To: Mechanical design
Subject: Kick-off, compact six-axis robot arm

A rental firm wants a compact six-axis robot arm that it can hire out to small workshops for weeks at a time, for loading machines and packing. Its units travel in vans, are set up by people who have never used a robot, and come back knocked about. We plan 800 a year.

The arm has to reach 705 mm from its upright base axis to the wrist centre and carry 2 kg at the tool face. Every axis should manage at least 250°/s, and the arm should turn at least 150° each way on its base. It should return to a taught point within 0.05 mm.

It stands on the firm's own tables: four M8 threads on 110 × 128 mm and two 6 mm pins 120 mm apart. It may cover 260 × 170 mm of table, mating plugs not counted. One fitter lifts it, so 18 kg is the limit. Tools fit ISO 9409-1-31.5-4-M5. Hirers connect them at the elbow, to eight wires and two 3 mm air lines; up to there nothing may hang outside the arm. The drives sit in a separate 200 V controller.

Use is indoors, protection IP40. The arm must not sink when the power fails. A hirer will sooner or later drive an axis against the end of its travel, and nothing may break when that happens. The firm's depot must be able to change any worn drive part with hand tools.

The works cost, without controller, should stay under €6,000, and bought drives will eat much of that.

We have our own turning, milling and assembly. Regular suppliers cover castings of all kinds, forgings, extrusions, mouldings, sheet metal, printed parts, gears, rubber, heat treatment, plating and paint.

# The design

**Two kilos at arm's length**

The worst static case is the arm stretched level. I split the 705 mm into 72 mm from the base axis (J1) to the shoulder axis (J2), 315 mm of upper arm and 318 mm from elbow (J3) to wrist (J5). The tool face lies 52 mm further on. The payload alone then loads J2 with 2 × 9.81 × 0.685 = 13.4 Nm. The arm's own weight adds about 21 Nm by estimate, so J2 holds about 34.5 Nm. At J3 the payload gives 2 × 9.81 × 0.370 = 7.3 Nm, about 12 Nm with the forearm. At J5 it is 1.0 Nm.

Returning within 0.05 mm rules out ordinary planetary gearboxes: 3 arc minutes of backlash at 685 mm is already 0.6 mm. I take strain wave reducers on all six axes, each with a cross roller bearing that carries its output. Servo motors at 5000 rpm through 100:1 give 300°/s at J2 and J3. J1 and J4 run at 80:1 and 375°/s. J5, at 101:1, is the slowest with 297°/s.

J2 gets a size 20 reducer, rated 40 Nm and 82 Nm peak. The 200 W motor's 0.64 Nm would give 64 Nm, so the reducer sets the rating and the controller must limit the current. J3 gets size 17, rated 16 Nm, with a 100 W motor. J5 is rated 5 Nm. J1 lifts no weight, it only accelerates: about 2.5 kg m² stretched, by estimate, against 74 Nm peak, which reaches full speed in roughly 0.2 s.

Every motor has a spring-applied brake on its shaft. At J2 that is 1.3 Nm × 100 = 130 Nm against 34.5, at J3 32 Nm against 12.

**Where the motors go, and how wires get past them**

A J2 motor in line with its reducer is simplest, but the 200 W motor is 84 mm long and would stand out sideways by that much. I put it between the shoulder's cheeks, 90 mm from J2, and join the two with a toothed belt under a cover only 20 mm high. J3 is built alike, with its motor 106.5 mm below the elbow, in the upper arm, where the forearm doesn't have to carry it.

At J1 a motor on the axis would block the only sheltered way for the harness. It hangs in a box behind the round base instead, 90 mm off the axis, and drives a hollow reducer by belt. The wires rise through an 18 mm bore in the middle. They then pass the hollow trunnion opposite the J2 reducer, the upper arm and the J3 trunnion, so at shoulder and elbow belts lie on one side and wires on the other.

J4 has the same problem inside a slim forearm. A normal servo on the axis leaves no way for wires, so I use a frameless 50 W motor, 43 mm across its housing, on a hollow shaft. A 12 mm stainless tube keeps the harness off that shaft.

For J6 I compare a motor in the wrist with one behind it. The 30 W servo is 62 mm long; in front of J5 it would about double the distance to the tool face, and its wires would bend through 240° at every full swing. Both wrist motors therefore sit in the root of the wrist fork. J6 is driven by a belt, a cross shaft and two mitre gears, so no wire crosses J5. The price is that J6 turns when J5 does, and the controller has to correct for it.

**Shells that hold motors**

The nine large links and housings are hollow, most with rooms wider than their mouths. Pressure die casting can't draw such rooms, and milling them from solid can't reach them. Permanent moulds with sand cores would work, but nine sets are hard to earn back at 800 arms a year under the €6,000 limit. I choose sand castings in A356, parted on the arm's middle plane with 1° of draft, 2 mm of stock on machined faces and walls of about 4 mm. Paint hides the grain.

Pouring sets those walls, not strength. The forearm's waist is a tube of 53.4 mm outside and 46.4 mm inside; J3's peak of 37 Nm gives 37,000 × 26.7 / 171,600 = 5.8 MPa, against a yield of about 80 MPa even as cast. Spigots and dowels locate the pieces of upper arm and forearm, so their screws only clamp.

The side covers are the widest parts at shoulder, elbow and wrist, so they take the knocks in the van. They are PC-ABS mouldings on soft foam gaskets, held by four screws each. Both shoulder covers share one outline and one gasket, and so do both elbow covers.

Carriers and trunnions are turned from 7075, shafts from C45 with ground seats. The motor plates are laser-cut steel with slots, so sliding a motor tensions its belt. To save cost, J1 and J2 share one motor type, J5 and J6 another, and J2 and J3 one input shaft.

**When a hirer runs it into the end**

J2, J3 and J5 have a hardened pin in a padded groove. At J2 the peak torque puts 82 / 0.033 = 2.5 kN on a 10 mm pin, 32 MPa in shear. J1 has an alloy steel block under the shoulder that meets a lug on the base ring, with 74 / 0.0575 = 1.3 kN. J3's 6 mm pin bends most, with 1,230 N × 9.15 mm / 21.2 mm³ = 530 MPa, about a third of what hardened steel bears. The pins and the block hold a stalled drive; the castings don't yet: J2's pin tip presses its groove's end with 2,485 / (10 × 2.7) = 92 MPa, above the as-cast yield. They need T6 heat treatment, for 165 MPa; then their seats are to be tested. They don't catch a fast one: at 300°/s the payload alone carries ½ × 2 × 3.59² = 13 J, far more than a pad squeezed by about a millimetre absorbs.

**Building and mending it**

The J1 ring, reducer and cable tube are built on the bench and screwed into the base; the shoulder follows, then the J1 motor from below. The upper arm's hub goes between the cheeks, with the reducer module from one side and the trunnion from the other. Upper arm, forearm and wrist follow. The harness is drawn through next, its small plugs one by one, and tied at both ends of every moving length. It ends at one panel on the rear box, the encoder wires by way of a small board in the base. The panel's power socket has 37 poles: six for each axis and a separate earth.

**Against the brief**

- Reach: met, 72 + 315 + 318 = 705 mm.
- 2 kg: met statically at J2 (34.5 of 40 Nm) and J3 (12 of 16 Nm), on estimated link weights. Motor heating in a hard cycle is to be tested.
- Speed: met, 297°/s at the slowest axis, against 250.
- Base turn: met, 170° each way, against 150.
- Return within 0.05 mm: to be tested.
- Mass: met on estimate. I budget 14.3 kg; a sum over the pieces comes nearer 15.6 kg, still under 18.
- Table space: met, 227 × 146 mm over foot and sockets, of 260 × 170.
- Table holes, tool face, 200 V drives: met, with M8 clearance on 110 × 128 mm, 6 mm pin holes 120 mm apart, four M5 on 31.5 mm and 200 V motors.
- Tool wires and air: met, inside as far as the top of the elbow housing. Beyond about 145° of J3 a straight tool plug would meet the fork, so every arm needs an angled one, whose own room there has to be checked.
- IP40: to be tested.
- Power failure: met by the brakes' figures. They sit on the motor side of the belts, so they can't hold the arm if a J2, J3 or J5 belt tears. The depot must therefore look at all three belts after every hire, and change them at an age that wear tests must set before release.
- End of travel: to be tested for J1, J2, J3 and J5 at peak torque, with T6 castings; missed at full speed, and for J4 at any speed; there the controller must prevent it. J4 and J6 have only the controller's limit. The first four need longer buffers, worked out for the full-speed energy; they cost swing, of which J1 has 20° to spare. J4 needs a padded stop, since the harness runs through it; that leaves it under 180° each way. Its place has to be worked out too, as only 4 mm lie between the elbow housing and the reducer's flange. J6 can turn on without harm to the arm, but would wind up the tool's own lines, so the controller must keep its limit.
- Depot repair: missed in part. The belts, their five motors and the J1, J2 and J3 reducers come out with hand tools, though the arm must be laid down for the J1 motor, the harness drawn back for the reducers, and the bonded stop pins pulled for those of J2 and J3. J4's stator is bonded into its housing and the reducer's wave generator to the motor shaft, so that drive is changed whole. The J5 reducer sits in a pressed bearing and J6's is bonded to its shaft, so both need a press or heat. The wrist therefore comes out whole, as a spare with both reducers, once its stop pin is pulled. A J5 bearing sleeve pressed into the fork would hold it there, so the sleeve slides in and is held by two M2 screws. The firm must be asked whether such whole spares will do; if not, the bonds and press fits must become clamped joints.
- Cost: not costed, so the €6,000 isn't shown; drives and castings must be quoted first. Sand castings, shared motors, shafts and gaskets, and flat plates serve it.
- Knocks in the van, set-up by beginners: both to be tried with a packed arm; the two air unions at each end are alike and need marks.

One tight spot remains. Folded fully forward, which is possible only at a table's edge because the elbow then lies below the table top, the upper arm clears the base ring by only about 2 mm, and by less than 1 mm when pressed hard into its stop, to be checked on the first castings. Sand castings vary by more, so J2's forward stop must also come back before release. At the wrist, a tool as wide as its flange would meet the fork from about 127° of J5. The axis therefore ends at 120°, and with its pad squeezed the pin stops the wrist at 124.7°.

The longer buffers, J2's earlier forward stop, J4's stop, the T6 treatment and the angled plug are not in the model yet, and all hold up its release.

design.py (build123d, millimetres) builds the pieces and their assembly, and ends with product, the parts list, where each made piece names the folder of its shop programs. Its other words: bodies: what moves as one, the first standing still; joins: how the copies of a body hold; joints: a tree, each at 0 in the pose drawn; couples: gears, screws, belts and cables; order: each copy with the way it comes from, and how far; show: about six seconds of the product at work; stands: false if it is held, hung or bolted down; mounted: what a wall, door or bench holds; yearly: how many are made in a year; spec: the ratings, loads, sizes and flows of such a product; drives: what moves each axis; tools: tool points with their payload; harnesses: wires and cables with their ends, holds and runs, cut to length. Part 1 of 5:

FILE: design.py
"""Compact six-axis robot arm: 705 mm reach to the wrist centre, 2 kg payload, run from a separate controller.

At shoulder and elbow the belts lie under the covers on the -y side and the harness under those on the +y side.
The wrist has a belt under each cover and mitre gears to J6, so that no wire crosses J5.
"""
import math
from collections import defaultdict
from dataclasses import dataclass
from functools import cache

from build123d import *

# ---------------------------------------------------------------- axes
J2_X, J2_Z = 72, 245
UPPER_ARM, FOREARM, TOOL_REACH = 315, 318, 52
J3_Z, J5_X = J2_Z + UPPER_ARM, J2_X + FOREARM
RANGE = {"J1": (-170, 170), "J2": (-160, 65), "J3": (-51, 225), "J4": (-200, 200), "J5": (-120, 120), "J6": (-360, 360)}
OVERTRAVEL = 1  # degrees from the end of a range to its stop pad; J4 and J6 are limited by the controller alone
PAD_SQUEEZE = 1.1  # then the pin's tip meets the end of its groove, before any two links meet
CLOSE_STOPS = {"J2": (0.3, 0.5)}  # overtravel and squeeze where the upper arm, folded forward, brings its waist to the J1 ring
STOPS = {"J2": (66, 10, 9.5, 6), "J3": (60, 6, 9.5, 6), "J5": (34, 5, 5.5, 3)}  # circle, pin, depth of its groove, height of the pads
STOP_PIN_L = {"J2": 24, "J3": 24, "J5": 12}
J1_LUG_R, J1_LUG, J1_LUG_TOP = (52, 63), (6, 10), 145  # the J1 stop's two lugs: from, to; the block's: wide, high; top of the ring's
J1_PAD_H, J1_PAD_T = 7, 3
STOP_BLOCK, STOP_BLOCK_SCREWS, STOP_BLOCK_BOSS = (17, 38, 6), [(0, -12), (0, 12)], 15

# ---------------------------------------------------------------- shop sizes
DRAFT, WALL, STOCK = 1, 4, 2  # sand castings, parted on the arm's middle plane
PLAY, WIDE_PLAY, GLUE_GAP = 0.03, 0.08, 0.04  # off a pilot, off a large one in a casting, off a bonded seat
TIGHT, RING_FIT, LEAD_IN = 0.02, 0.008, 0.5  # on a pressed seat; on an m5 bearing seat; chamfer
PITCH = {2: 0.4, 2.5: 0.45, 3: 0.5, 4: 0.7, 5: 0.8}
CLEAR = {2: 2.4, 2.5: 2.9, 3: 3.4, 4: 4.5, 5: 5.5, 8: 9}
CAP_HEAD = {2: (3.8, 1.5), 2.5: (4.5, 2), 3: (5.5, 2.5), 4: (7, 3), 5: (8.5, 4)}  # across, key
BUTTON_HEAD = {2: (3.5, 1.3, 1.3), 3: (5.7, 1.65, 2), 4: (7.6, 2.2, 2.5), 5: (9.5, 2.75, 3)}  # across, high, key
DRILL_POINT = 140
DOWEL_D, DOWEL_L = 4, 10

# ---------------------------------------------------------------- base
BASE_D, BASE_H, BASE_BORE, BASE_RIM, BASE_FLOOR = 133, 132, 100, 17, 11
FOOT, FOOT_T, FOOT_CORNER, FOOT_BLEND = (140, 146), 15, 11, 3
FOOT_BOLTS, BOLT_SEAT_D, FOOT_DOWELS = (110, 128), 17, 120  # four M8 bolts on ISO 7089 washers, and two 6 mm dowels
BOX_REAR, BOX_HALF, BOX_EAVES, BOX_TOP, BOX_TOP_HALF = -144, 54, 96, 122, 35
HATCH_X, HATCH, HATCH_LEDGE, HATCH_RECESS, HATCH_CORNER = -40, (172, 76), 11, 4.5, 14
PANEL_Z, PANEL, PANEL_WINDOW, PANEL_SCREWS = 57, 90, 68, 78
PANEL_GABLE, WINDOW_RISE = 10, 15  # the window reaches up to the J1 belt
USER_SOCKET, AIR_UNIONS, EARTH_SCREW = (-7.5, -19), [(-26, -10), (-26, -27)], (8, 42)  # on the panel
USER_SOCKET_M, AIR_UNION_M, AIR_UNION_L, SOCKET_DEPTH = 12, 10, (16, 6), 9  # threads; a union's length inside and outside
CELL_HOLDER, CELL_HOLDER_SCREWS, WALL_TIE = (23, 18), [(0, -8), (0, 8)], (-70, 34)  # behind the panel; on the box's side wall
RING_T, RING_FLOOR_Z, RING_TOP_Z, RING_COLLAR_D, RING_BORE, RING_CIRCLE = 7, 108, 148.5, 98, 91, 117
RING_D, RING_EDGE, RING_SINK = 132.4, 1.5, 2.5
J1_SEAT_Z, J1_FLANGE_Z, J1_OUTPUT_Z = RING_FLOOR_Z + RING_T, 125, 144  # hollow reducer
J1_FIXED_CIRCLE, J1_OUTPUT_CIRCLE, J1_FIXED_PILOT, J1_OUTPUT_PILOT, NECK_D = 62, 82, 50, 68, 90
LOCK_WASHER_T = 0.5
SPACER_L, SPACER_SQUARE = 16, 58  # posts of the J1 motor plate

# ---------------------------------------------------------------- shoulder: origin on the J2 motor's axis
MOTOR2_Z = 191
J2_BELT_SPAN = math.hypot(J2_X, J2_Z - MOTOR2_Z)
SHOULDER_GAP, SHOULDER_FACE, SHOULDER_LOBE, SHOULDER_WAIST = 48.5, 58, 44, 36.5  # half widths and radii
TURRET_FLOOR = -41
TURRET = [(-73, TURRET_FLOOR, 3), (53.5, TURRET_FLOOR, 3), (53.5, -25, 30), (36.5, 21.5, 15), (-16, 46, 30), (-58, 32, 22), (-71, -5, 70)]
TURRET_ROOM = [(-68, -34, 4), (49.5, -34, 4), (49.5, -25.5, 12), (33.5, 18.5, 11), (-16, 41.5, 26), (-55, 28.5, 18), (-67, -6, 66)]
TURRET_REAR_BEVEL = 15
ROOF_R, ROOF_T = 34, 3.3  # the roof lies along the upper arm at its rear stop
MOTOR_ROOM = 3  # on the diameter of a motor that slides to tension its belt
NOTCH = (30, 24, 9)  # wide, high, 2.5 more than deep

# ---------------------------------------------------------------- upper arm: hub, hourglass, elbow fork
ARM_HALF_X, ARM_HALF_Y, ARM_FOOT_X = 43.4, 47, 42
HUB_TOP, HUB_WEB, HUB_ROOM_Y, HUB_CUP_D = 46.5, (-1, 7), 34, 73  # inside
HOURGLASS_L, SEAM = 126, (2, 1.2)  # the seams' depth and width
WAIST, FLARE = (38.5, 42, 2.7), (55, 58, 3.6)  # half depth, half width and fullness (2 is an ellipse): at the middle, and what the ends open out toward
WAIST_EASE, SIDE_BLEND, HOURGLASS_SECTIONS = 0.6, 40, 21  # share of each half over which the waist turns; how crisply the flare runs into the square ends
ARM_SCREWS, ARM_SCREW_SEAT, ARM_SCREW_POCKET, POCKET_SPLAY = (70, 80), 13, 11, 15
SEAT_CUT, SEAT_REACH = (16, 4, 1.8), (6, 4.5)  # the seats are milled from the sides: long, high, corner; how far past the screw in x and y
LOWER_SPIGOT, LOWER_BORE, UPPER_SPIGOT, UPPER_BORE, SPIGOT_H = 76, 70, 52, 44, 2.5
UPPER_FLANGE_T, UPPER_CIRCLE, LOWER_DOWEL, UPPER_DOWEL = 8, 62, (18, -41), (0, -40)
CABLE_NOTCH = (18, 40)  # wide, out to
FORK_FOOT = HUB_TOP + HOURGLASS_L - UPPER_ARM  # from J3
FORK_FLOOR_T, FORK_CROWN, FORK_CROWN_R = 10, -82, 39
SCOOP_R, SCOOP_LEAN, SCOOP_FOOT = 88, 29.5, -133
ELBOW_GAP, ELBOW_FACE, ELBOW_LOBE, ELBOW_WAIST, ELBOW_LOBES = 45.5, 55, 38.5, 33.5, (-11, 102.5)  # lobes: down from J3
J3_BELT_SPAN = 106.5

# ---------------------------------------------------------------- elbow housing: origin on J3
ELBOW_FRONT, ELBOW_REAR, ELBOW_HALF, ELBOW_BOSS_Y, ELBOW_BOSS_D = 49, -57, 41, 44, 73
ELBOW_SIDE = [(-59, -31), (-45, -51, 5), (35.5, -51, 3), (51, -36), (51, 45), (6, 59, 120), (-59, 38)]
ELBOW_ROOM = [(-51, -35, 6), (-42.5, -47, 4), (34, -47, 4), (44, -37.5, 4), (44, 43, 4), (6, 54.7, 105), (-51, 36.4, 4)]
ELBOW_WEB, ELBOW_WEB_W, ELBOW_CUP_D, J4_WALL = (-11, -5), 50, 65, 8
ELBOW_WINDOW, ELBOW_WINDOW_AT = (46, 50), (2, 1)
USER_PAD, USER_PAD_AT, USER_PAD_T = (66, 21), (11, 15, 49), 5  # the tool's socket and air unions stand on top of the housing
TOOL_SOCKET, TOOL_UNIONS = (-19, 0), [(1, 0), (18, 0)]
CAPS, CAP_D, CAP_STEM, CAP_H = [(39, 31), (39, -15)], 14, 8, 3.5
REAR_COVER, REAR_COVER_TOP = (81, 71, 2.5), (66, 55, 4.5)  # wide, high, middle
REAR_COVER_H, REAR_COVER_SKIRT, REAR_COVER_SCREWS = 8, 2.4, [(-29, 5), (29, 5)]

# ---------------------------------------------------------------- forearm: lengths from the elbow housing's front
FOREARM_HALF, FOREARM_R, FOREARM_BLEND, FOREARM_ROOT, FOREARM_END, COLLAR_T = 34, 41, 12, 1, 131, 10
WAISTED = [(FOREARM_R, -1), (40.3, 11), (33.5, 31), (26.7, 65), (33.5, 100), (40.3, 121), (FOREARM_R, 133)]  # radius, length
WAISTED_ROOM = [(28.5, 33), (24.8, 49), (23.2, 65), (24.6, 82), (27, 94)]
WRIST_SCREWS, FOREARM_BORE, FORK_BORE, WRIST_DOWEL = (33, 48), 50, 40, (28, 13)
COLLAR_HOLE_D, COLLAR_HOLE, PLUG_WINDOW, PLUG_ROW = 18, (0, -9), (25, 11), 9  # ways for the harness and for the plugs of J4
PLUG_HOLDER_T, PLUG_HOLDER_SCREWS, SADDLE = 4, [(-14, -2), (14, -2)], (8, 3, 10)  # the saddle carries the harness's tie
J4_FLANGE, J4_FLANGE_AT, J4_FLANGE_CIRCLE, J4_INPUT = (58, 11), (4, 9), 64, 25  # square flange of the reducer
J4_MOTOR_D, J4_STATOR, J4_CAP_AT, J4_BRAKE_AT, J4_ENCODER_AT, J4_CAP_CIRCLE = 43, (35, 37, 51), 54, 60, 72, 39  # stator: across, from, to
J4_BEARING, J4_BEARINGS, J4_SHAFT_BORE, J4_SHAFT_END = (17, 26, 5), (30, 53.5), 13, 79
J4_SEAL, J4_ROTOR_BORE, J4_ENCODER_PILOT, BRAKE_GAP = (17, 23, 3), 19, 23, 0.15

# ---------------------------------------------------------------- wrist: origin on J5
WRIST_REAR = ELBOW_FRONT + FOREARM_END + COLLAR_T - FOREARM
WRIST_GAP, WRIST_FACE, CROTCH, WRIST_REAR_WALL = 26.5, 31.5, -51, 7
WRIST_SIDE = [(-51, -35, 20), (-28, -26, 60), (24, -22.5, 22), (24, 22.5, 22), (-33, 26, 70), (-72, 45, 20), (-102, 37, 60)]
WRIST_REAR_Z = (-35, 37)
RECESS, RECESS_X = (48, 62.5), -58  # in the crotch, where the tool flange's rim swings
WRIST_ROOM = [(-119.4, -31.5, 4), (RECESS_X - WALL, -31.5, 4), (RECESS_X - WALL, 35.5, 4), (-72, 40.5, 16), (-102, 33.5, 60), (-119.4, 33.5, 4)]
WRIST_WINDOW, WRIST_WINDOW_AT = (55, 34), (-91, 13.5)  # behind each motor, for its plugs
HOOK_W, HOOK_L, HOOK_Z = 10, 4, (-2.05, -0.45)  # the tongue at a wrist cover's rear edge, which lies in a slot of the collar
WRIST_COVER_H, WRIST_COVER_WALL, WRIST_COVER_EDGE = 10, 2, 2.5
BULGE = [(-0.2, -88, 73, 64), (3, -89.5, 66, 53), (6, -91, 60, 42), (8.5, -92, 54, 32), (9.7, -92.5, 49, 24), (10, -92.5, 45, 18)]  # rise, middle, long, high
WRIST_COVER_SCREWS = [(37.5, 19.5), (37.5, -19.5), (-1, 14.5), (-1, -14.5)]  # back from J5, across
WRIST_BELT_SPAN, WRIST_BELT_LEAN = 80, 10.5  # the J5 motor lies above the J6 motor
WRIST_ACCESS_D, GREASE_PLUG_D, WRIST_PLUG_D = 12.5, 8.5, 6.5
BARREL_D, BARREL_HALF, NOSE_D, NOSE_END = 47, 26, 41, 42.5
J5_SEAT, J5_FLANGE, J5_CIRCLE, J5_OUTPUT_CIRCLE, J5_BEARING = 8.5, (40, 5), 35, 24, (30, 41, 5)
J6_SEAT, J6_CIRCLE, SLEEVE_D, SLEEVE_FLANGE_T = 37, 33.5, 14, 1.2
SLEEVE_CLOSURE = 0.02  # on the bore of a bearing sleeve, which closes as it is pressed in
WRIST_SUPPORT, WRIST_SUPPORT_AT, WRIST_TRUNNION_D = (15, 24, 5), -11, 17
MITRE_MODULE, MITRE_TEETH, MITRE_FACE, MITRE_BACK, MITRE_HUB, MITRE_BORE, MITRE_SCREW = 0.6, 20, 2.5, 11, 10, 4, 9  # back and screw: from the apex
TOOL_D, TOOL_T, TOOL_CIRCLE, TOOL_RECESS, TOOL_PIN = 40, 9, 31.5, (20, 4), 5  # ISO 9409-1-31.5-4-M5

# ---------------------------------------------------------------- shared by J2 and J3: heights above the cheek's face
COVER_H, COVER_WALL, COVER_EDGE, COVER_DRAFT, COVER_SEAT = 20, 2.5, 8, 1.5, 19.2
GASKET_T, GASKET_GAP, GASKET_W = 1.5, 0.95, 3.1
CARRIER_T, CARRIER_DEPTH, INPUT_BEARINGS, INPUT_SEAL, WAVE_SEAT = 6, 16, (0, -8), -14, (-28, -16)
PULLEY_AT, PLATE_T, SHEET_T, SLOT_TRAVEL = 7, 3, 2, 2
SUPPORT_BEARING, SUPPORT_AT, SUPPORT_BORE, WAVE_WASHER_T = (35, 47, 7), -18.5, 48, 1.5
TRUNNION_T, TRUNNION_CIRCLE, WAVE_WASHER_PRELOAD = 4, 57, 0.2
WRIST_FLANGE, WRIST_FLANGE_CIRCLE, WRIST_PLATE_T, WRIST_PULLEY_AT = (41, 20, 1.5), 33, 1.5, 1.1  # flange: across, across the flats, thick
BOARD_T, BOARD_LIFT = 1.6, 6
BASE_BOARD, BASE_BOARD_HOLES = (64, 58), [(x, y) for x in (-27, 27) for y in (-24, 24)]
SENSOR_BOARD, SENSOR_BOARD_HOLES = (24, 48), [(0, -19.5), (0, 19.5)]


@dataclass(frozen=True)
class Servo:
    """An AC servo motor with brake and encoder, as built for robot makers: standard flange, pilot and shaft diameter,
    but a short frame and shaft, and tapped flange holes. Its origin is the middle of the flange's face"""
    name: str
    square: float
    corner: float
    body_d: float
    pilot: tuple
    circle: float
    screw: float
    shaft: tuple
    lengths: tuple  # frame, brake, encoder
    rotor: tuple


@dataclass(frozen=True)
class Reducer:
    """A housed cup-type strain wave reducer, with the diameter and ratings usual for its size; lengths and hole patterns are
    no one maker's. Its origin is the middle of the input face; the output lies below"""
    name: str
    size: int
    d: float
    length: float
    pilot: float
    circle: float
    screws: int
    output_d: float
    output_circle: float
    output_screws: int
    output_screw: float
    output_pilot: float
    centre: float
    shaft: float


@dataclass(frozen=True)
class Stage:
    """A toothed belt. One of its pulleys has no outer flange, so that the belt slides on and off"""
    pitch: float
    width: float
    span: float
    motor: tuple  # the pulley's teeth, bore and flanges
    driven: tuple

    def radius(self, teeth):
        return round(self.pitch * (teeth / math.tau - 0.127), 2)

    @property
    def pulley_width(self):
        return self.width + 2.4


SERVO_200 = Servo("Servo 200 W", 60, 6, 58, (50, 3), 70, 4, (14, 16), (53, 15, 16), (30, 26))
SERVO_100 = Servo("Servo 100 W", 40, 3.5, 38, (30, 2.5), 46, 4, (8, 16), (52, 14, 14), (20, 28))
SERVO_30 = Servo("Servo 30 W", 28, 2.5, 27, (20, 0.8), 32, 2.5, (5, 7), (38, 13, 11), (14, 20))
REDUCER_20 = Reducer("J2", 20, 69.6, 41, 54, 62, 12, 46, 32, 8, 5, 20, GREASE_PLUG_D, 6)
REDUCER_17 = Reducer("J3", 17, 61.6, 28, 47, 55, 10, 38, 27, 8, 4, 16, GREASE_PLUG_D, 6)
REDUCER_14 = Reducer("J4", 14, 55, 27, 40, 49, 6, 41, 35, 6, 3, 0, 12 + GLUE_GAP, 16)
REDUCER_8 = Reducer("J6", 8, 29, 20, 0, 0, 0, 20, 14, 6, 2.5, 0, 6, 3)
J1_SHAFT_D = 28
J1_STAGE, J2_STAGE = Stage(3, 6, 90, (44, 14, 1), (44, J1_SHAFT_D, 2)), Stage(3, 6, J2_BELT_SPAN, (32, 14, 2), (32, 8, 1))
J3_STAGE = Stage(3, 6, J3_BELT_SPAN, (24, 8, 2), (24, 8, 1))
J5_STAGE, J6_STAGE = (Stage(2, 4, WRIST_BELT_SPAN, (24, 5, 2), (teeth, 5, 0)) for teeth in (24, 20))
SHAFT_FLAT = 0.5


# ================================================================ outlines and bodies
def polar(radius, angle, centre=(0, 0)):
    return (centre[0] + radius * math.cos(math.radians(angle)), centre[1] + radius * math.sin(math.radians(angle)))


def bolt_circle(d, count, start=0):
    return [polar(d / 2, start + 360 * k / count) for k in range(count)]


def corners(width, height, centre=(0, 0)):
    return [(centre[0] + i * width / 2, centre[1] + j * height / 2) for i, j in ((1, 1), (-1, 1), (-1, -1), (1, -1))]


def flipped(points):
    """The same places as seen from the other side."""
    return [(x, -y) for x, y in points]


def up(z):
    return Plane.XY.offset(z)


def down(z):
    return Plane((0, 0, z), (1, 0, 0), (0, 0, -1))


def front(x, z=0):
    return Plane((x, 0, z), (0, 1, 0), (1, 0, 0))


def rear(x, z=0):
    return Plane((x, 0, z), (0, -1, 0), (-1, 0, 0))


def sides(half, to_motor, x=0, z=0):
    """A joint's planes on the belt side and on the cable side: z points out, x toward the motor."""
    return [Plane((x, way * half, z), to_motor, (0, way, 0)) for way in (-1, 1)]


def outline(points):
    """A polygon, anticlockwise; a third number rounds that corner."""
    with BuildSketch() as sketch:
        Polygon(*[p[:2] for p in points], align=None)
        for x, y, radius in (p for p in points if len(p) == 3):
            fillet(sketch.vertices().sort_by_distance((x, y, 0))[0], radius)
    return sketch.face()


def oblong(width, height, radius, centre=(0, 0), angle=0):
    with BuildSketch() as sketch:
        with Locations(centre):
            RectangleRounded(width, height, radius, rotation=angle)
    return sketch.face()


def disc(d, within=None):
    with BuildSketch() as sketch:
        Circle(d / 2)
        if within:
            add(within, mode=Mode.INTERSECT)
    return sketch.face()


def two_lobes(first, second, radius, waist, inset=0):
    """Two round lobes on the x axis, joined by hollow arcs."""
    radius, waist, half, middle = radius - inset, waist - inset, (second - first) / 2, (first + second) / 2
    hollow = (half ** 2 + waist ** 2 - radius ** 2) / (2 * (radius - waist))
    dx, dy = (v * radius / (radius + hollow) for v in (half, waist + hollow))
    with BuildSketch() as sketch:
        with BuildLine():
            ThreePointArc((first + dx, dy), (first - radius, 0), (first + dx, -dy))
            ThreePointArc((first + dx, -dy), (middle, -waist), (second - dx, -dy))
            ThreePointArc((second - dx, -dy), (second + radius, 0), (second - dx, dy))
            ThreePointArc((second - dx, dy), (middle, waist), (first + dx, dy))
        make_face()
    return sketch.face()


def tapered(face, plane, height, edge=0, draft=DRAFT):
    """An outline raised from a plane with draft, its top edge rounded."""
    with BuildPart() as body:
        extrude(face, height, dir=(0, 0, 1), taper=draft)
        if edge:
            fillet(body.edges().group_by(Axis.Z)[-1], edge)
    return body.solid().moved(plane.location)


def parted(face, half, edge=0, plane=Plane.XZ):
    """A side view drawn out both ways from the parting plane."""
    with BuildPart() as body:
        add(tapered(face, plane, half, edge))
        mirror(about=Plane.XZ)
    return body.solid()


def prism(face, plane, height):
    return Solid.extrude(face, (0, 0, height)).moved(plane.location)


def stepped(start, *steps, bore=False, chamfer=LEAD_IN):
    """A turned contour as (radius, z), from z = start through steps of (diameter, up to z), its outer corners chamfered."""
    way, points = -1 if bore else 1, []
    for k, (d, end) in enumerate(steps):
        drops = [way * (d - steps[n][0]) / 2 if 0 <= n < len(steps) else math.inf for n in (k - 1, k + 1)]
        first, last = (max(min(chamfer, 0.4 * drop, 0.4 * (end - start)), 0) for drop in drops)
        points += [(d / 2 - way * first, start), (d / 2, start + first), (d / 2, end - last), (d / 2 - way * last, end)]
        start = end
    return list(dict.fromkeys(points))


def spun(outside, inside=None):
    """A body of revolution about z between two contours."""
    inside = inside or [(0, outside[0][1]), (0, outside[-1][1])]
    with BuildPart() as body:
        with BuildSketch(Plane.XZ):
            Polygon(*outside, *reversed(inside), align=None)
        revolve(axis=Axis.Z)
    return body.solid()


def ring(outer, inner, start, end, chamfer=0):
    return spun(stepped(start, (outer, end), chamfer=chamfer), stepped(start, (inner, end), bore=True, chamfer=chamfer) if inner else None)


def flowing(curve, before=(), after=()):
    """A body of revolution about z: straight runs before and after a smooth curve of (radius, z)."""
    first, last = [*before, *curve][0], [*curve, *after][-1]
    with BuildPart() as body:
        with BuildSketch(Plane.YZ):
            with BuildLine():
                Spline(*curve)
                Polyline(curve[-1], *after, (0, last[1]), (0, first[1]), *before, curve[0])
            make_face()
        revolve(axis=Axis.Z)
    return body.solid()


def flatted(waisted, flats, blend):
    """A waisted body with flats, which run into its curve in soft blends."""
    with BuildPart() as body:
        add(waisted)
        add(flats, mode=Mode.INTERSECT)
        fillet(body.faces().filter_by(GeomType.PLANE).edges().filter_by(GeomType.BSPLINE), blend)
    return body.solid()


# ================================================================ machined features: each lies on a plane whose z points at the tool
@dataclass
class Facing:
    """A flat face over a rectangle; a spigot (across, high) may stay on it."""
    name: str
    plane: Plane
    size: tuple
    centre: tuple = (0, 0)
    spigot: tuple = (0, 0)

    def removes(self):
        d, height = self.spigot
        with BuildPart() as waste:
            with Locations(self.centre):
                Box(*self.size, height + STOCK + 1, align=(Align.CENTER, Align.CENTER, Align.MIN))
            if d:
                add(ring(d, 0, -1, height, LEAD_IN), mode=Mode.SUBTRACT)
        return waste.solids()


@dataclass
class Bore:
    """A round pocket, opened from a cored hole or from the solid. A fit is bored and has a lead-in."""
    name: str
    plane: Plane
    d: float
    depth: float
    cored: float = 0
    fit: bool = False
    centre: tuple = (0, 0)

    def removes(self):
        r = self.d / 2
        mouth = [(r, -LEAD_IN), (r + LEAD_IN, 0)] if self.fit else [(r, 0)]
        return [Pos(self.centre) * spun([(r, -self.depth), *mouth])]


@dataclass
class Holes:
    """Holes of one kind: drilled, tapped, reamed or flat (spot faces and counterbores). Blind ones end in the drill's point."""
    name: str
    plane: Plane
    points: list
    d: float
    depth: float
    kind: str = "drilled"
    through: bool = False

    @property
    def drill(self):
        return round(round(self.d, 1) - {"tapped": PITCH.get(self.d, 1), "reamed": 0.2}.get(self.kind, 0), 2)

    @property
    def sized_depth(self):
        return self.depth + self.through * (2 * PITCH.get(self.d, 1) if self.kind == "tapped" else 0.5)

    @property
    def drill_depth(self):
        return self.sized_depth + {"tapped": 2 * PITCH.get(self.d, 1), "reamed": 0.8}.get(self.kind, 0)

    @property
    def point(self):
        return 0 if self.kind == "flat" else self.drill / 2 / math.tan(math.radians(DRILL_POINT / 2))

    def removes(self):
        wall = [(self.drill / 2, -self.drill_depth), (self.drill / 2, -self.sized_depth), (self.d / 2, -self.sized_depth), (self.d / 2, 0)]
        hole = spun(list(dict.fromkeys(wall)), [(0, -self.drill_depth - self.point), (0, 0)])
        return [Pos(point) * hole for point in self.points]


@dataclass
class Pocket:
    """All inside an outline, or only a ledge of that width along it where the middle is cored."""
    name: str
    plane: Plane
    shape: Face
    depth: float
    ledge: float = math.inf

    def removes(self):
        return [prism(self.shape, Plane.XY, -self.depth)]


@dataclass
class Contour:
    """All outside an outline, as far out as reach."""
    name: str
    plane: Plane
    shape: Face
    depth: float
    reach: float

    def removes(self):
        edge = self.shape.outer_wire()
        return [prism(Face(edge.offset_2d(self.reach), [edge]), Plane.XY, -self.depth)]


@dataclass
class StopGroove:
    """The arc in which a joint's stop pin runs. A pad lies on a ledge at each end, and stands out over the deep part's end."""
    name: str
    plane: Plane
    circle: float
    pin: float
    depth: float
    pad: float
    travel: tuple
    first_end: tuple = (OVERTRAVEL, PAD_SQUEEZE)

    @property
    def width(self):
        return self.pin + 1

    @property
    def levels(self):
        """(depth, first angle, last angle) of the pads' ledge and of the deep part."""
        first, last = ([over + math.degrees(2 * way / self.circle) for way in ((self.pin + self.width) / 2, squeeze - (self.width - self.pin) / 2)]
                       for over, squeeze in (self.first_end, (OVERTRAVEL, PAD_SQUEEZE)))
        return [(depth, 180 + self.travel[0] - before, 180 + self.travel[1] + after) for depth, before, after in zip((self.pad + 0.3, self.depth), first, last)]

    def slot(self, start, end, width):
        with BuildSketch() as slot:
            with BuildLine(mode=Mode.PRIVATE):
                arc = CenterArc((0, 0), self.circle / 2, start, end - start)
            SlotArc(arc, width)
        return slot.face()

    def removes(self):
        return [prism(self.slot(*ends, self.width), Plane.XY, -depth) for depth, *ends in self.levels]


@dataclass
class BackFace:
    """The far side of a wall, faced through its bore for the screw heads."""
    name: str
    plane: Plane
    d: float
    wall: float
    bore: float
    width: float = 3

    def removes(self):
        return [ring(self.d, 0, -self.wall - self.width, -self.wall)]


def machine(features):
    """Cuts the features from the part that is being built."""
    for feature in features:
        add([solid.moved(feature.plane.location) for solid in feature.removes()], mode=Mode.SUBTRACT)


def tapped(name, plane, points, size, depth, through=False):
    return Holes(name, plane, points, size, depth, "tapped", through)


def clearance(name, plane, points, size, depth):
    return Holes(name, plane, points, CLEAR[size], depth, through=True)


def dowel_hole(plane, point):
    return Holes("dowel hole", plane, [point], DOWEL_D, DOWEL_L / 2 + 0.5, "reamed")


def shaft_flat(d, start, end):
    """The flat that a set screw or a D bore drives, on the +y side of a shaft along z."""
    plane = Plane((0, d / 2, (start + end) / 2), (0, 0, 1), (0, 1, 0))
    return Pocket("flat", plane.offset(0.1), oblong(end - start, d + 6, 2.8), SHAFT_FLAT + 0.1)


# ================================================================ base
RING_SCREWS = bolt_circle(RING_CIRCLE, 12)[1:]  # the J1 stop's lug stands in the twelfth place
HATCH_SCREWS = [(HATCH_X + x, y * (HATCH[1] + HATCH_LEDGE) / 2) for x in (-78, 0, 78) for y in (-1, 1)]
HATCH_SEAT = [size + 2 * HATCH_LEDGE for size in HATCH]
BASE_CUTS = [
    Facing("foot", down(0), (220, FOOT[1] + 6), (-38, 0)),
    Pocket("seat of the bottom cover", down(0), oblong(*HATCH_SEAT, HATCH_CORNER, (HATCH_X, 0)), HATCH_RECESS, HATCH_LEDGE + 6),
    clearance("table bolts", down(0), corners(*FOOT_BOLTS), 8, FOOT_T),
    Holes("table dowels", down(0), bolt_circle(FOOT_DOWELS, 2, 90), 6, 7, "reamed"),
    tapped("bottom cover screws", down(HATCH_RECESS), HATCH_SCREWS, 4, BASE_FLOOR - HATCH_RECESS + 1, True),
    Facing("seat of the J1 ring", up(BASE_H), (BASE_D + 2, BASE_D + 2)),
    Bore("pilot of the J1 ring", up(BASE_H), BASE_BORE, BASE_RIM + 1, BASE_BORE - 2 * STOCK, True),
    tapped("ring screws", up(BASE_H), RING_SCREWS, 5, 13),
    Holes("bolt seats", up(FOOT_T + 1), corners(*FOOT_BOLTS), BOLT_SEAT_D, 4, "flat"),
    Facing("panel face", rear(BOX_REAR, PANEL_Z), (2 * BOX_HALF + 2, BOX_TOP + 12)),
    tapped("panel screws", rear(BOX_REAR, PANEL_Z), corners(PANEL_SCREWS, PANEL_SCREWS), 4, 7, True),
]


def rear_box(inset, floor, back):
    half, top = BOX_HALF - inset, BOX_TOP - inset
    roof = [(half, BOX_EAVES - inset / 3, 6), (BOX_TOP_HALF - inset / 2, top - 0.6, 8)]
    section = outline([(-half, floor), (half, floor), *roof, (0, top), *[(-y, z, r) for y, z, r in reversed(roof)]])
    return prism(section, front(back), -back)


@cache
def base_body():
    with BuildPart() as body:
        add(ring(BASE_D, 0, -STOCK, BASE_H + STOCK))
        add(rear_box(0, -STOCK, BOX_REAR - STOCK))
        fillet([e for e in body.edges() if e.center().Z > 1 and e.center().Z < BOX_TOP + 1 and e.center().X < 0
                and abs(math.hypot(e.center().X, e.center().Y) - BASE_D / 2) < 0.01], 6)
        fillet([e for e in body.faces().sort_by(Axis.X)[0].edges() if e.center().Z > 0], 5.5)
        with BuildPart() as foot:
            x, y = FOOT[0] / 2 - 0.1, FOOT[1] / 2
            add(prism(outline([(x, 0), (-x, 0), (1.3 - x, -y, FOOT_CORNER), (x - 1.3, -y, FOOT_CORNER)]), up(-STOCK), FOOT_T + STOCK + 1))
            add(tapered(outline(corners(FOOT[0], 2 * FOOT_T)), Plane.XZ, FOOT[1] / 2 + 1), mode=Mode.INTERSECT)
            fillet([e for e in foot.edges() if e.center().Z > FOOT_T - 3 and e.center().Y < -1], 2)
            mirror(about=Plane.XZ)
        fillet([e for e in body.edges() if abs(e.center().Z - FOOT_T) < 2 and abs(math.hypot(e.center().X, e.center().Y) - BASE_D / 2) < 0.01], FOOT_BLEND)
    return body.solid()


@cache
def base_room():
    with BuildPart() as room:
        add(ring(BASE_D - 2 * WALL - 1, 0, BASE_FLOOR, BASE_H - BASE_RIM, 3))
        add(rear_box(WALL, BASE_FLOOR, BOX_REAR + 7))
        fillet(room.faces().sort_by(Axis.X)[0].edges(), 2.5)
        add(ring(BASE_D, 0, BASE_H - BASE_RIM, BASE_H), mode=Mode.SUBTRACT)
        add(ring(BASE_BORE - 2 * STOCK, 0, BASE_FLOOR, BASE_H + STOCK + 1))
        add(prism(oblong(*HATCH, HATCH_CORNER, (HATCH_X, 0)), up(-STOCK - 1), BASE_FLOOR + STOCK + 2))
        add(ring(J1_OUTPUT_CIRCLE + 8, 0, -STOCK - 1, BASE_FLOOR + 1))  # the driver's way to the output screws
        add(prism(oblong(PANEL_WINDOW, PANEL_WINDOW + WINDOW_RISE, 6, (0, WINDOW_RISE / 2)), front(BOX_REAR - STOCK - 1, PANEL_Z), 12))
    return room.solid()


def make_base():
    with BuildPart() as base:
        add(base_body())
        add(base_room(), mode=Mode.SUBTRACT)
        machine(BASE_CUTS)
    return base.part


J1_FIXED_SCREWS, J1_OUTPUT_SCREWS = bolt_circle(J1_FIXED_CIRCLE, 12, 15), bolt_circle(J1_OUTPUT_CIRCLE, 12)
SPACERS = corners(SPACER_SQUARE, SPACER_SQUARE)
RING_OUTSIDE = [*stepped(RING_FLOOR_Z, (RING_COLLAR_D - 1, BASE_H - 4), (BASE_BORE - WIDE_PLAY, BASE_H), (RING_D, BASE_H + RING_T), chamfer=0.6)[:-2],
                *[(round(r, 2), round(z, 2)) for r, z in (polar(RING_EDGE, angle, (RING_D / 2 - RING_EDGE, BASE_H + RING_T - RING_EDGE)) for angle in (0, 30, 60, 90))],
                *stepped(BASE_H + RING_T, (2 * J1_LUG_R[1] + 1, J1_LUG_TOP), chamfer=0), (RING_COLLAR_D / 2, J1_LUG_TOP),
                *stepped(J1_LUG_TOP, (RING_COLLAR_D, RING_TOP_Z), chamfer=1)[2:]]
RING_INSIDE = stepped(RING_FLOOR_Z, (J1_FIXED_PILOT, J1_SEAT_Z), (RING_BORE, RING_TOP_Z), bore=True)


def collar_and_lug():
    """The ring's collar with the J1 stop's lug; each flank lies flat on a pad of the stop block."""
    gap, half, collar, blend = 180 - RANGE["J1"][1] - OVERTRAVEL, J1_LUG[0] / 2 + J1_PAD_T, RING_COLLAR_D / 2, 5.3
    turn = math.degrees(math.asin((half - blend) / (collar + blend)))
    root = polar(collar, gap - turn)
    foot, tip = (polar(along, gap, polar(half, gap - 90)) for along in (polar(collar + blend, turn)[0], J1_LUG_R[1] - 0.5))
    with BuildSketch() as sketch:
        with BuildLine():
            RadiusArc(root, foot, -blend)
            Polyline(foot, tip, (tip[0], 0))
            mirror(about=Plane.XZ)
            ThreePointArc(root, (-collar, 0), *flipped([root]))
        make_face()
    return sketch.face()


RING_CUTS = [
    Contour("collar and stop lug", up(J1_LUG_TOP), collar_and_lug(), J1_LUG_TOP - BASE_H - RING_T, J1_LUG_R[1] + 2 - RING_COLLAR_D / 2),
    Holes("heads of the ring screws", up(BASE_H + RING_T), RING_SCREWS, 10, RING_SINK, "flat"),
    clearance("reducer screws", down(RING_FLOOR_Z), J1_FIXED_SCREWS, 3, RING_T),
    Holes("way to the output screws", down(RING_FLOOR_Z), J1_OUTPUT_SCREWS, 6.5, RING_T, through=True),
    tapped("motor plate posts", down(RING_FLOOR_Z), SPACERS, 4, RING_T, True),
    clearance("ring screws", down(BASE_H), RING_SCREWS, 5, RING_T),
]


def make_j1_ring():
    with BuildPart() as dish:
        add(spun(RING_OUTSIDE, RING_INSIDE))
        machine(RING_CUTS)
    return dish.part


def pierced(shape, *holes):
    """A flat outline less groups of (diameter, points)."""
    with BuildSketch() as flat:
        add(shape)
        for d, points in holes:
            with Locations(*points):
                Circle(d / 2, mode=Mode.SUBTRACT)
    return flat.face()


def make_flat(shape, thickness, cuts=()):
    with BuildPart() as plate:
        extrude(shape, thickness, dir=(0, 0, 1))
        machine(cuts)
    return plate.part


def bottom_cover_flat():
    return pierced(oblong(HATCH_SEAT[0] - 1, HATCH_SEAT[1] - 1, HATCH_CORNER, (HATCH_X, 0)), (CLEAR[4], HATCH_SCREWS))


def make_bottom_cover():
    return make_flat(bottom_cover_flat(), SHEET_T)


@dataclass
class Socket:
    """A circular connector with a square flange, and its place on the panel"""
    at: tuple
    body: float
    square: float
    pins: list

    @property
    def screws(self):
        return corners(self.square - 7, self.square - 7, self.at)


POWER_SOCKET = Socket((-16, 18), 28, 35, [(0, 0), *bolt_circle(7, 6), *bolt_circle(14, 12), *bolt_circle(21, 18)])
SIGNAL_SOCKET = Socket((18, -17), 22, 30, [(0, 0), *bolt_circle(8, 9), *bolt_circle(15, 16)])
USER_PINS = [*bolt_circle(5.5, 7), (0, 0)]  # M12, A-coded
PANEL_CUTS = [
    tapped("power and signal sockets", up(PLATE_T), POWER_SOCKET.screws + SIGNAL_SOCKET.screws, 3, PLATE_T, True),
    tapped("user socket", up(PLATE_T), [USER_SOCKET], USER_SOCKET_M, PLATE_T, True),
    tapped("air unions", up(PLATE_T), AIR_UNIONS, AIR_UNION_M, PLATE_T, True),
    tapped("earth screw", up(PLATE_T), [EARTH_SCREW], 4, PLATE_T, True),
    tapped("cell holder", up(PLATE_T), [(CELL_HOLDER[0] + x, CELL_HOLDER[1] + y) for x, y in CELL_HOLDER_SCREWS], 3, PLATE_T, True),
]


def connector_panel_flat():
    half = PANEL / 2
    side = [(half, -half, 6), (half, half - 2, 6), (half - PANEL_GABLE, half + PANEL_GABLE, 6)]
    blank = outline(side + [(-x, y, r) for x, y, r in reversed(side)])
    return pierced(blank, (CLEAR[4], corners(PANEL_SCREWS, PANEL_SCREWS)), *[(socket.body + 0.5, [socket.at]) for socket in (POWER_SOCKET, SIGNAL_SOCKET)])


def make_connector_panel():
    return make_flat(connector_panel_flat(), PLATE_T, PANEL_CUTS)


# ================================================================ shoulder
J2_TO_MOTOR = (-J2_X, 0, MOTOR2_Z - J2_Z)
SHOULDER_BELT, SHOULDER_CABLE = sides(SHOULDER_FACE, J2_TO_MOTOR, J2_X, J2_Z - MOTOR2_Z)
CHEEK_T = SHOULDER_FACE - SHOULDER_GAP
MOTOR2_TURN = -16  # the motor's flats face the cover screws
SHOULDER_COVER_SCREWS = [polar(35.5, MOTOR2_TURN + angle, (lobe, 0)) for lobe in (0, J2_BELT_SPAN) for angle in (90, 270)]
J2_FLANGE_SCREWS = bolt_circle(76, 8)
J2_PLATE_SCREWS = [(-40, 22), (-40, -22), polar(35.5, MOTOR2_TURN)]  # from the motor's axis
TRUNNION_SCREWS = [polar(TRUNNION_CIRCLE / 2, angle) for angle in (35, 145, 215, 325)]
TIE_SCREW_OFFSET, SHOULDER_TIE, ELBOW_TIE = 10, 50, 66  # tie mounts, from their joint toward the motor
MOTOR2_HOLES = (SERVO_200.body_d + MOTOR_ROOM - 2 * STOCK, 60)  # cored: for the motor, and for the harness
NECK = down(J1_OUTPUT_Z - MOTOR2_Z)


def shoulder_outline(inset=0):
    return two_lobes(0, J2_BELT_SPAN, SHOULDER_LOBE, SHOULDER_WAIST, inset)


def cheeks(lobes, plane, gap, face):
    """Both cheeks of a fork, with their stock."""
    with BuildPart() as pair:
        add(tapered(lobes(-0.2), plane.offset(gap - face), face - gap + STOCK))
        mirror(about=Plane.XZ)
    return pair.solids()


def carrier_d(reducer):
    return math.ceil(reducer.d)


def cheek_cuts(belt, cable, size, reducer, servo, span, turn, flange_screws, plate_screws, cover_screws, tie):
    """Both faces of a fork: reducer carrier, motor and cover on the belt side; trunnion, tie mount and cover on the other."""
    motor, (stop_circle, stop_pin, *_) = belt.shift_origin(belt.from_local_coords((span, 0))), STOPS[reducer.name]
    return [
        Facing("belt side", belt, size, (span / 2 - 4, 0)),
        Bore("seat of the reducer carrier", belt, carrier_d(reducer), CHEEK_T + 0.5, carrier_d(reducer) - 2 * STOCK, True),
        Pocket("room for the motor flange", motor, oblong(servo.square + MOTOR_ROOM, servo.square + 1.5, servo.corner, angle=turn), 6.5, 12),
        Bore("way for the motor", motor, servo.body_d + MOTOR_ROOM, CHEEK_T + WALL + 3, servo.body_d + MOTOR_ROOM - 2 * STOCK),
        tapped("carrier screws", belt, flange_screws, 3, CHEEK_T, True),
        tapped("motor plate screws", motor, plate_screws, 4, 8.5),
        tapped("cover screws", belt, cover_screws[2:], 4, 8.5),
        Facing("cable side", cable, size, (span / 2 - 4, 0)),
        Bore("seat of the trunnion", cable, SUPPORT_BORE, CHEEK_T + 0.5, SUPPORT_BORE - 2 * STOCK, True),
        tapped("trunnion and cover screws", cable, [*TRUNNION_SCREWS, *flipped(cover_screws[:2])], 4, CHEEK_T, True),
        Holes("stop pin", cable, [(-stop_circle / 2, 0)], stop_pin, CHEEK_T + 0.5, "reamed", True),
        tapped("cover screws", cable, flipped(cover_screws[2:]), 4, 8.5),
        tapped("tie mount screw", cable, [(tie, TIE_SCREW_OFFSET)], 3, 6),
    ]


STOP_BLOCK_X = -sum(J1_LUG_R) / 2
SHOULDER_CUTS = [
    *cheek_cuts(SHOULDER_BELT, SHOULDER_CABLE, (190, 92), REDUCER_20, SERVO_200, J2_BELT_SPAN, MOTOR2_TURN,
                J2_FLANGE_SCREWS, J2_PLATE_SCREWS, SHOULDER_COVER_SCREWS, SHOULDER_TIE),
    Facing("neck", NECK, (NECK_D + 6, NECK_D + 6)),
    Contour("neck", NECK, disc(NECK_D), 5.5, 6),
    Bore("pilot of the J1 reducer", NECK, J1_OUTPUT_PILOT, 7, J1_OUTPUT_PILOT - 2 * STOCK, True),
    tapped("output screws", NECK, J1_OUTPUT_SCREWS, 3, 8),
    Pocket("seat of the stop block", down(TURRET_FLOOR), oblong(STOP_BLOCK[0] + WIDE_PLAY, STOP_BLOCK[1] + WIDE_PLAY, 5.5, (STOP_BLOCK_X, 0)), STOP_BLOCK[2]),
    tapped("stop block screws", down(TURRET_FLOOR + STOP_BLOCK[2]), [(STOP_BLOCK_X + x, y) for x, y in STOP_BLOCK_SCREWS], 5, STOP_BLOCK_BOSS - STOP_BLOCK[2], True),
    Pocket("notch", front(TURRET[1][0] + 0.5, TURRET_FLOOR), oblong(NOTCH[0], NOTCH[1] + 4, 3.2, (0, NOTCH[1] / 2 - 2)), NOTCH[2] - 2),
]


def rear_bevels(inset):
    """The turret's plan: its two rear edges are bevelled."""
    back, half = TURRET[0][0] - 1 + inset, SHOULDER_GAP + 1 - inset
    bevel = TURRET_REAR_BEVEL - inset / 2
    plan = outline([(back, bevel - half), (back + bevel, -half), (60, -half), (60, half), (back + bevel, half), (back, half - bevel)])
    return prism(plan, up(-60), 120)


def above_roof(radius):
    lean = RANGE["J2"][1] + 3
    return prism(oblong(40, 160, 1, polar(radius + 20, lean), lean), Plane.XZ.offset(-SHOULDER_FACE), 2 * SHOULDER_FACE)


@cache
def shoulder_body():
    with BuildPart() as body:
        add(parted(outline(TURRET), SHOULDER_GAP))
        add(rear_bevels(0), mode=Mode.INTERSECT)
        add(above_roof(ROOF_R), mode=Mode.SUBTRACT)
        add(cheeks(shoulder_outline, SHOULDER_BELT, SHOULDER_GAP, SHOULDER_FACE))
        add(ring(NECK_D + 2 * STOCK - 1, 0, NECK.origin.Z - STOCK, TURRET_FLOOR + 2))
    return body.solid()


def cheek_holes(belt, cable, reducer):
    """The cored holes for the carrier and the trunnion."""
    return [prism(disc(d - 2 * STOCK), plane.offset(STOCK + 1), -CHEEK_T - STOCK - 2) for plane, d in ((belt, carrier_d(reducer)), (cable, SUPPORT_BORE))]


@cache
def shoulder_room():
    with BuildPart() as room:
        add(parted(outline(TURRET_ROOM), SHOULDER_GAP - WALL, 3))
        add(rear_bevels(WALL), mode=Mode.INTERSECT)
        add(prism(oblong(NOTCH[0] + 2 * WALL, 2 * (NOTCH[1] + WALL), 6), front(TURRET[1][0] - NOTCH[2] - 2, TURRET_FLOOR), 20), mode=Mode.SUBTRACT)
        add(above_roof(ROOF_R - ROOF_T), mode=Mode.SUBTRACT)
        add(prism(oblong(STOP_BLOCK[0] + 4 * WALL, STOP_BLOCK[1] + 2 * WALL, 8, (STOP_BLOCK_X - WALL, 0)), up(TURRET_FLOOR), STOP_BLOCK_BOSS), mode=Mode.SUBTRACT)
        add(prism(disc(SERVO_200.body_d + MOTOR_ROOM + 0.5), Plane.XZ.offset(WALL - SHOULDER_GAP), 2 * (SHOULDER_GAP - WALL)))
        add([prism(disc(d), Plane.XZ, way * (SHOULDER_FACE + STOCK + 1)) for d, way in zip(MOTOR2_HOLES, (1, -1))])
        add(spun([(J1_OUTPUT_PILOT / 2 + r, NECK.origin.Z + z) for r, z in ((-STOCK, -STOCK - 1), (-STOCK, 4), (2.5, 7), (2.5, 11), (7, 14))]))  # flared for the harness
        add(cheek_holes(SHOULDER_BELT, SHOULDER_CABLE, REDUCER_20))
    return room.part


def make_shoulder():
    with BuildPart() as shoulder:
        add(shoulder_body())
        add(shoulder_room(), mode=Mode.SUBTRACT)
        machine(SHOULDER_CUTS)
    return shoulder.part


STOP_BLOCK_BLANK = (STOP_BLOCK[0] + 3, STOP_BLOCK[1] + 4)
STOP_BLOCK_CUTS = [
    Facing("top", up(J1_LUG[1]), STOP_BLOCK_BLANK),
    Contour("lug", up(J1_LUG[1]), oblong(J1_LUG_R[1] - J1_LUG_R[0] + 3, J1_LUG[0], 1), J1_LUG[1], 19.5),
    Contour("outline", up(0), oblong(*STOP_BLOCK[:2], 5.5), STOP_BLOCK[2] + 0.3, 11),
    clearance("screws", up(0), STOP_BLOCK_SCREWS, 5, STOP_BLOCK[2]),
    Holes("their heads", up(0), STOP_BLOCK_SCREWS, 10, 3, "flat"),
    Facing("back", down(-STOP_BLOCK[2]), STOP_BLOCK_BLANK),
]


def make_stop_block():
    """Let into the shoulder's underside; its lug carries a pad on each side"""
    with BuildPart() as block:
        with BuildSketch(up(-STOP_BLOCK[2] - STOCK - 1)):
            Rectangle(*STOP_BLOCK_BLANK)
        extrude(amount=STOP_BLOCK[2] + J1_LUG[1] + 2 * STOCK)
        machine(STOP_BLOCK_CUTS)
    return block.part


# ================================================================ upper arm
def pivot_cuts(belt, cable, half, size, cup_d, web, reducer, joint):
    """A link between two cheeks: the reducer's room and web on the belt side; support bearing and stop groove on the other."""
    outer, web_t = SUPPORT_BEARING[1], web[1] - web[0]
    seat = -SUPPORT_AT - (SHOULDER_FACE - ARM_HALF_Y) + WAVE_WASHER_T
    output = belt.offset(-half - web[0])
    return [
        Facing("belt side", belt, *size),
        Bore("room for the reducer", belt, cup_d, half + web[0] - STOCK, cup_d - 2 * STOCK),
        Bore("seat of the reducer's output", output.offset(STOCK), cup_d, STOCK),
        Bore("pilot of the output", output, reducer.output_pilot, web_t + STOCK + 1, fit=True),
        clearance("output screws", output, bolt_circle(reducer.output_circle, reducer.output_screws), reducer.output_screw, web_t + STOCK),
        Facing("cable side", cable, size[0], flipped([size[1]])[0]),
        Bore("way to the output screws", cable, outer - 5, 14, outer - 9),
        Bore("seat of the screw heads", cable.offset(web[1] + STOCK - half), outer - 5, STOCK),
        Bore("seat of the support bearing", cable, outer, seat, outer - 5, True),
        StopGroove("stop groove", cable, *STOPS[joint], RANGE[joint], CLOSE_STOPS.get(joint, StopGroove.first_end)),
    ]


HUB_BELT, HUB_CABLE = sides(ARM_HALF_Y, J2_TO_MOTOR)
HUB_PIVOT = pivot_cuts(HUB_BELT, HUB_CABLE, ARM_HALF_Y, ((114, 116), (-10, -10)), HUB_CUP_D, HUB_WEB, REDUCER_20, "J2")
HUB_CUTS = [
    *HUB_PIVOT,
    Facing("seat of the hourglass", up(HUB_TOP), (2 * ARM_HALF_X + 2, 2 * ARM_HALF_Y + 2)),
    Bore("pilot of the hourglass", up(HUB_TOP), LOWER_SPIGOT, SPIGOT_H + 0.5, fit=True),
    tapped("hourglass screws", up(HUB_TOP), corners(*ARM_SCREWS), 5, 14),
    dowel_hole(up(HUB_TOP), LOWER_DOWEL),
]


def keyhole(radius, half_neck, top):
    with BuildSketch() as sketch:
        Circle(radius)
        Rectangle(2 * half_neck, top, align=(Align.CENTER, Align.MIN))
    return sketch.face()


@cache
def hub_body():
    top, slope = HUB_TOP + STOCK + 0.5, (ARM_HALF_X - ARM_FOOT_X) / HUB_TOP
    x, z = polar(ARM_HALF_X, math.degrees(math.atan(slope)))
    neck = x - slope * (top - z)
    with BuildSketch() as side:
        with BuildLine():
            ThreePointArc((-x, z), (0, -ARM_HALF_X), (x, z))
            Polyline((x, z), (neck, top), (-neck, top), (-x, z))
        make_face()
    return parted(side.face(), ARM_HALF_Y + STOCK)


@cache
def hub_room():
    beyond = ARM_HALF_Y + STOCK + 1
    with BuildPart() as room:
        add(prism(keyhole(ARM_HALF_X - WALL - 1, 26, HUB_TOP + STOCK + 1), Plane.XZ.offset(-HUB_ROOM_Y), HUB_ROOM_Y - HUB_WEB[1] - STOCK))
        fillet([edge for edge in room.edges() if edge.center().Z < HUB_TOP], 3)
        add(prism(disc(SUPPORT_BEARING[1] - 9), Plane.XZ.offset(-beyond), beyond - HUB_ROOM_Y))
        add(prism(disc(HUB_CUP_D - 2 * STOCK), Plane.XZ.offset(beyond), STOCK - HUB_WEB[0] - beyond))
    return room.part

def make_upper_arm_hub():
    with BuildPart() as hub:
        add(hub_body())
        add(hub_room(), mode=Mode.SUBTRACT)
        machine(HUB_CUTS)
    return hub.part


UPPER_SCREWS = bolt_circle(UPPER_CIRCLE, 6)
ARM_END = (2 * ARM_HALF_X + 2, 2 * ARM_HALF_Y + 2)
LOWER_LAND, UPPER_LAND = (oblong(2 * (half - SEAM[0]), 2 * (ARM_HALF_Y - SEAM[0]), 3) for half in (ARM_FOOT_X, ARM_HALF_X))
SEAT_X, SEAT_DEPTH = (ARM_SCREWS[0] + SEAT_CUT[0]) / 2 - SEAT_REACH[0], ARM_HALF_Y - ARM_SCREWS[1] / 2 + SEAT_REACH[1]
HOURGLASS_CUTS = [
    Facing("lower face and spigot", down(0), ARM_END, spigot=(LOWER_SPIGOT - WIDE_PLAY, SPIGOT_H)),
    Contour("seam", down(0), LOWER_LAND, SEAM[1], 6),
    clearance("hub screws", down(0), corners(*ARM_SCREWS), 5, ARM_SCREW_SEAT),
    dowel_hole(down(0), flipped([LOWER_DOWEL])[0]),
    Facing("upper face and spigot", up(HOURGLASS_L), ARM_END, spigot=(UPPER_SPIGOT - PLAY, SPIGOT_H)),
    Contour("seam", up(HOURGLASS_L), UPPER_LAND, SEAM[1], 6),
    Bore("cable way", up(HOURGLASS_L + SPIGOT_H), UPPER_BORE, SPIGOT_H + UPPER_FLANGE_T + STOCK + 1, UPPER_BORE - 2 * STOCK),
    Pocket("cable notch", up(HOURGLASS_L + SPIGOT_H), oblong(*CABLE_NOTCH, 8, (0, CABLE_NOTCH[1] / 2)), SPIGOT_H + UPPER_FLANGE_T + STOCK + 1),
    BackFace("seat of the screw heads", up(HOURGLASS_L), UPPER_CIRCLE + 9, UPPER_FLANGE_T, UPPER_BORE),
    clearance("fork screws", up(HOURGLASS_L), UPPER_SCREWS, 4, UPPER_FLANGE_T),
    dowel_hole(up(HOURGLASS_L), UPPER_DOWEL),
    *[Pocket("seat of a hub screw", side, oblong(*SEAT_CUT, (x, 0)), SEAT_DEPTH)
      for side in sides(ARM_HALF_Y, (1, 0, 0), z=ARM_SCREW_SEAT + SEAT_CUT[1] / 2) for x in (-SEAT_X, SEAT_X)],
]


def hourglass_section(z, inset):
    """A rounded section that swells from the waist and runs softly into the arm's four sides; both halves lean in from the parting."""
    swell = (math.hypot(2 * z / HOURGLASS_L - 1, WAIST_EASE) - WAIST_EASE) / (math.hypot(1, WAIST_EASE) - WAIST_EASE)
    depth, width, fullness = (waist + swell * (flare - waist) for waist, flare in zip(WAIST, FLARE))
    side, lean = ARM_FOOT_X + (ARM_HALF_X - ARM_FOOT_X) * z / HOURGLASS_L, math.tan(math.radians(DRAFT))
    half = []
    for angle in range(0, 181, 3):
        x, y = (abs(v) for v in polar(1, angle))
        x += lean * y
        flare = ((x / (depth - inset)) ** fullness + (y / (width - inset)) ** fullness) ** (1 / fullness)
        limits = (flare, x / (side - inset), y / (ARM_HALF_Y - inset))
        half.append(polar(sum(limit ** SIDE_BLEND for limit in limits) ** (-1 / SIDE_BLEND), angle))
    return Face(Wire([Edge.make_spline([way * Vector(point) for point in half], parameters=list(range(len(half)))) for way in (1, -1)]))


def hourglass_form(inset=0, beyond=STOCK):
    with BuildPart() as form:
        for k in range(HOURGLASS_SECTIONS):
            z = k * (HOURGLASS_L + 2 * beyond) / (HOURGLASS_SECTIONS - 1) - beyond
            with BuildSketch(up(z)):
                add(hourglass_section(z, inset))
        loft()
    return form.solid()


@cache
def hourglass_body():
    with BuildPart() as body:
        add(hourglass_form())
        add(ring(LOWER_SPIGOT + 2 * STOCK, 0, -SPIGOT_H - STOCK, 0))
        add(ring(UPPER_SPIGOT + 2 * STOCK, 0, HOURGLASS_L, HOURGLASS_L + SPIGOT_H + STOCK))
    return body.solid()


@cache
def hourglass_room():
    """It follows the skin, but leaves metal behind the screw pockets and a flange under the fork."""
    ceiling, beyond, neck = HOURGLASS_L - UPPER_FLANGE_T - STOCK, SPIGOT_H + STOCK + 1, UPPER_BORE / 2 - STOCK
    with BuildPart() as room:
        add(spun([(LOWER_BORE / 2, -beyond), (LOWER_BORE / 2, 8), (43.5, 17), (43.5, 42), (51, 49), (51, ceiling - 3), (48, ceiling), (neck, ceiling), (neck, HOURGLASS_L + beyond)]))
        add(hourglass_form(WALL - 0.2, beyond + 1), mode=Mode.INTERSECT)
    return room.solid()


def screw_pockets():
    """Each opens toward its corner, and runs out upward into the waist."""
    flank = polar(ARM_SCREW_POCKET / 2, 90 + POCKET_SPLAY)
    mouth = polar(ARM_SCREW_POCKET, POCKET_SPLAY, flank)
    with BuildPart() as pocket:
        with BuildSketch(up(ARM_SCREW_SEAT + STOCK)):
            with BuildLine():
                ThreePointArc(flank, (-ARM_SCREW_POCKET / 2, 0), *flipped([flank]))
                Polyline(*flipped([flank, mouth]), mouth, flank)
            make_face()
        extrude(amount=HOURGLASS_L / 2 - ARM_SCREW_SEAT - STOCK)
    return [Location((x, y, 0), (0, 0, math.degrees(math.atan2(y, x)))) * pocket.solid() for x, y in corners(*ARM_SCREWS)]


def make_hourglass():
    with BuildPart() as hourglass:
        add(hourglass_body())
        add(hourglass_room(), mode=Mode.SUBTRACT)
        add(screw_pockets(), mode=Mode.SUBTRACT)
        machine(HOURGLASS_CUTS)
    return hourglass.part


FORK_BELT, FORK_CABLE = sides(ELBOW_FACE, (0, 0, -1))
ELBOW_COVER_SCREWS = [(along, across) for along in (-13, 106) for across in (29.5, -29.5)]
J3_FLANGE_SCREWS = [polar(35.5, angle) for angle in (0, 36, 144, 180, 216, 324)]
FORK_WINDOW = oblong(40, 42, 16, (J3_BELT_SPAN + 1, 0))  # for the harness and the motor plugs, under the crown's wall
J3_PLATE_SCREWS = [(-28, 18.5), (-28, -18.5), (26, 0)]
FORK_CUTS = [
    *cheek_cuts(FORK_BELT, FORK_CABLE, (204, 82), REDUCER_17, SERVO_100, J3_BELT_SPAN, 0, J3_FLANGE_SCREWS, J3_PLATE_SCREWS, ELBOW_COVER_SCREWS, ELBOW_TIE),
    Facing("foot", down(FORK_FOOT), (ARM_END[0], 2 * ELBOW_FACE)),
    Bore("cable way", down(FORK_FOOT), UPPER_BORE, FORK_FLOOR_T + 1, UPPER_BORE - 2 * STOCK),
    Bore("pilot of the hourglass", down(FORK_FOOT), UPPER_SPIGOT, SPIGOT_H + 0.5, UPPER_BORE, True),
    Pocket("cable notch", down(FORK_FOOT), oblong(*CABLE_NOTCH, 8, (0, -CABLE_NOTCH[1] / 2)), FORK_FLOOR_T + 1),
    tapped("hourglass screws", down(FORK_FOOT), UPPER_SCREWS, 4, FORK_FLOOR_T + 0.5, True),
    dowel_hole(down(FORK_FOOT), flipped([UPPER_DOWEL])[0]),
]


def elbow_outline(inset=0):
    return two_lobes(*ELBOW_LOBES, ELBOW_LOBE, ELBOW_WAIST, inset)


def scoops(grown):
    """The hollows in front and behind, in which the forearm lies at the ends of its swing."""
    x, z = polar(SCOOP_R, SCOOP_LEAN, (ARM_HALF_X, SCOOP_FOOT))
    return [Location((way * x, 0, z), (0, -way * SCOOP_LEAN, 90)) * ring(2 * (SCOOP_R + grown), 0, -30, 90) for way in (1, -1)]
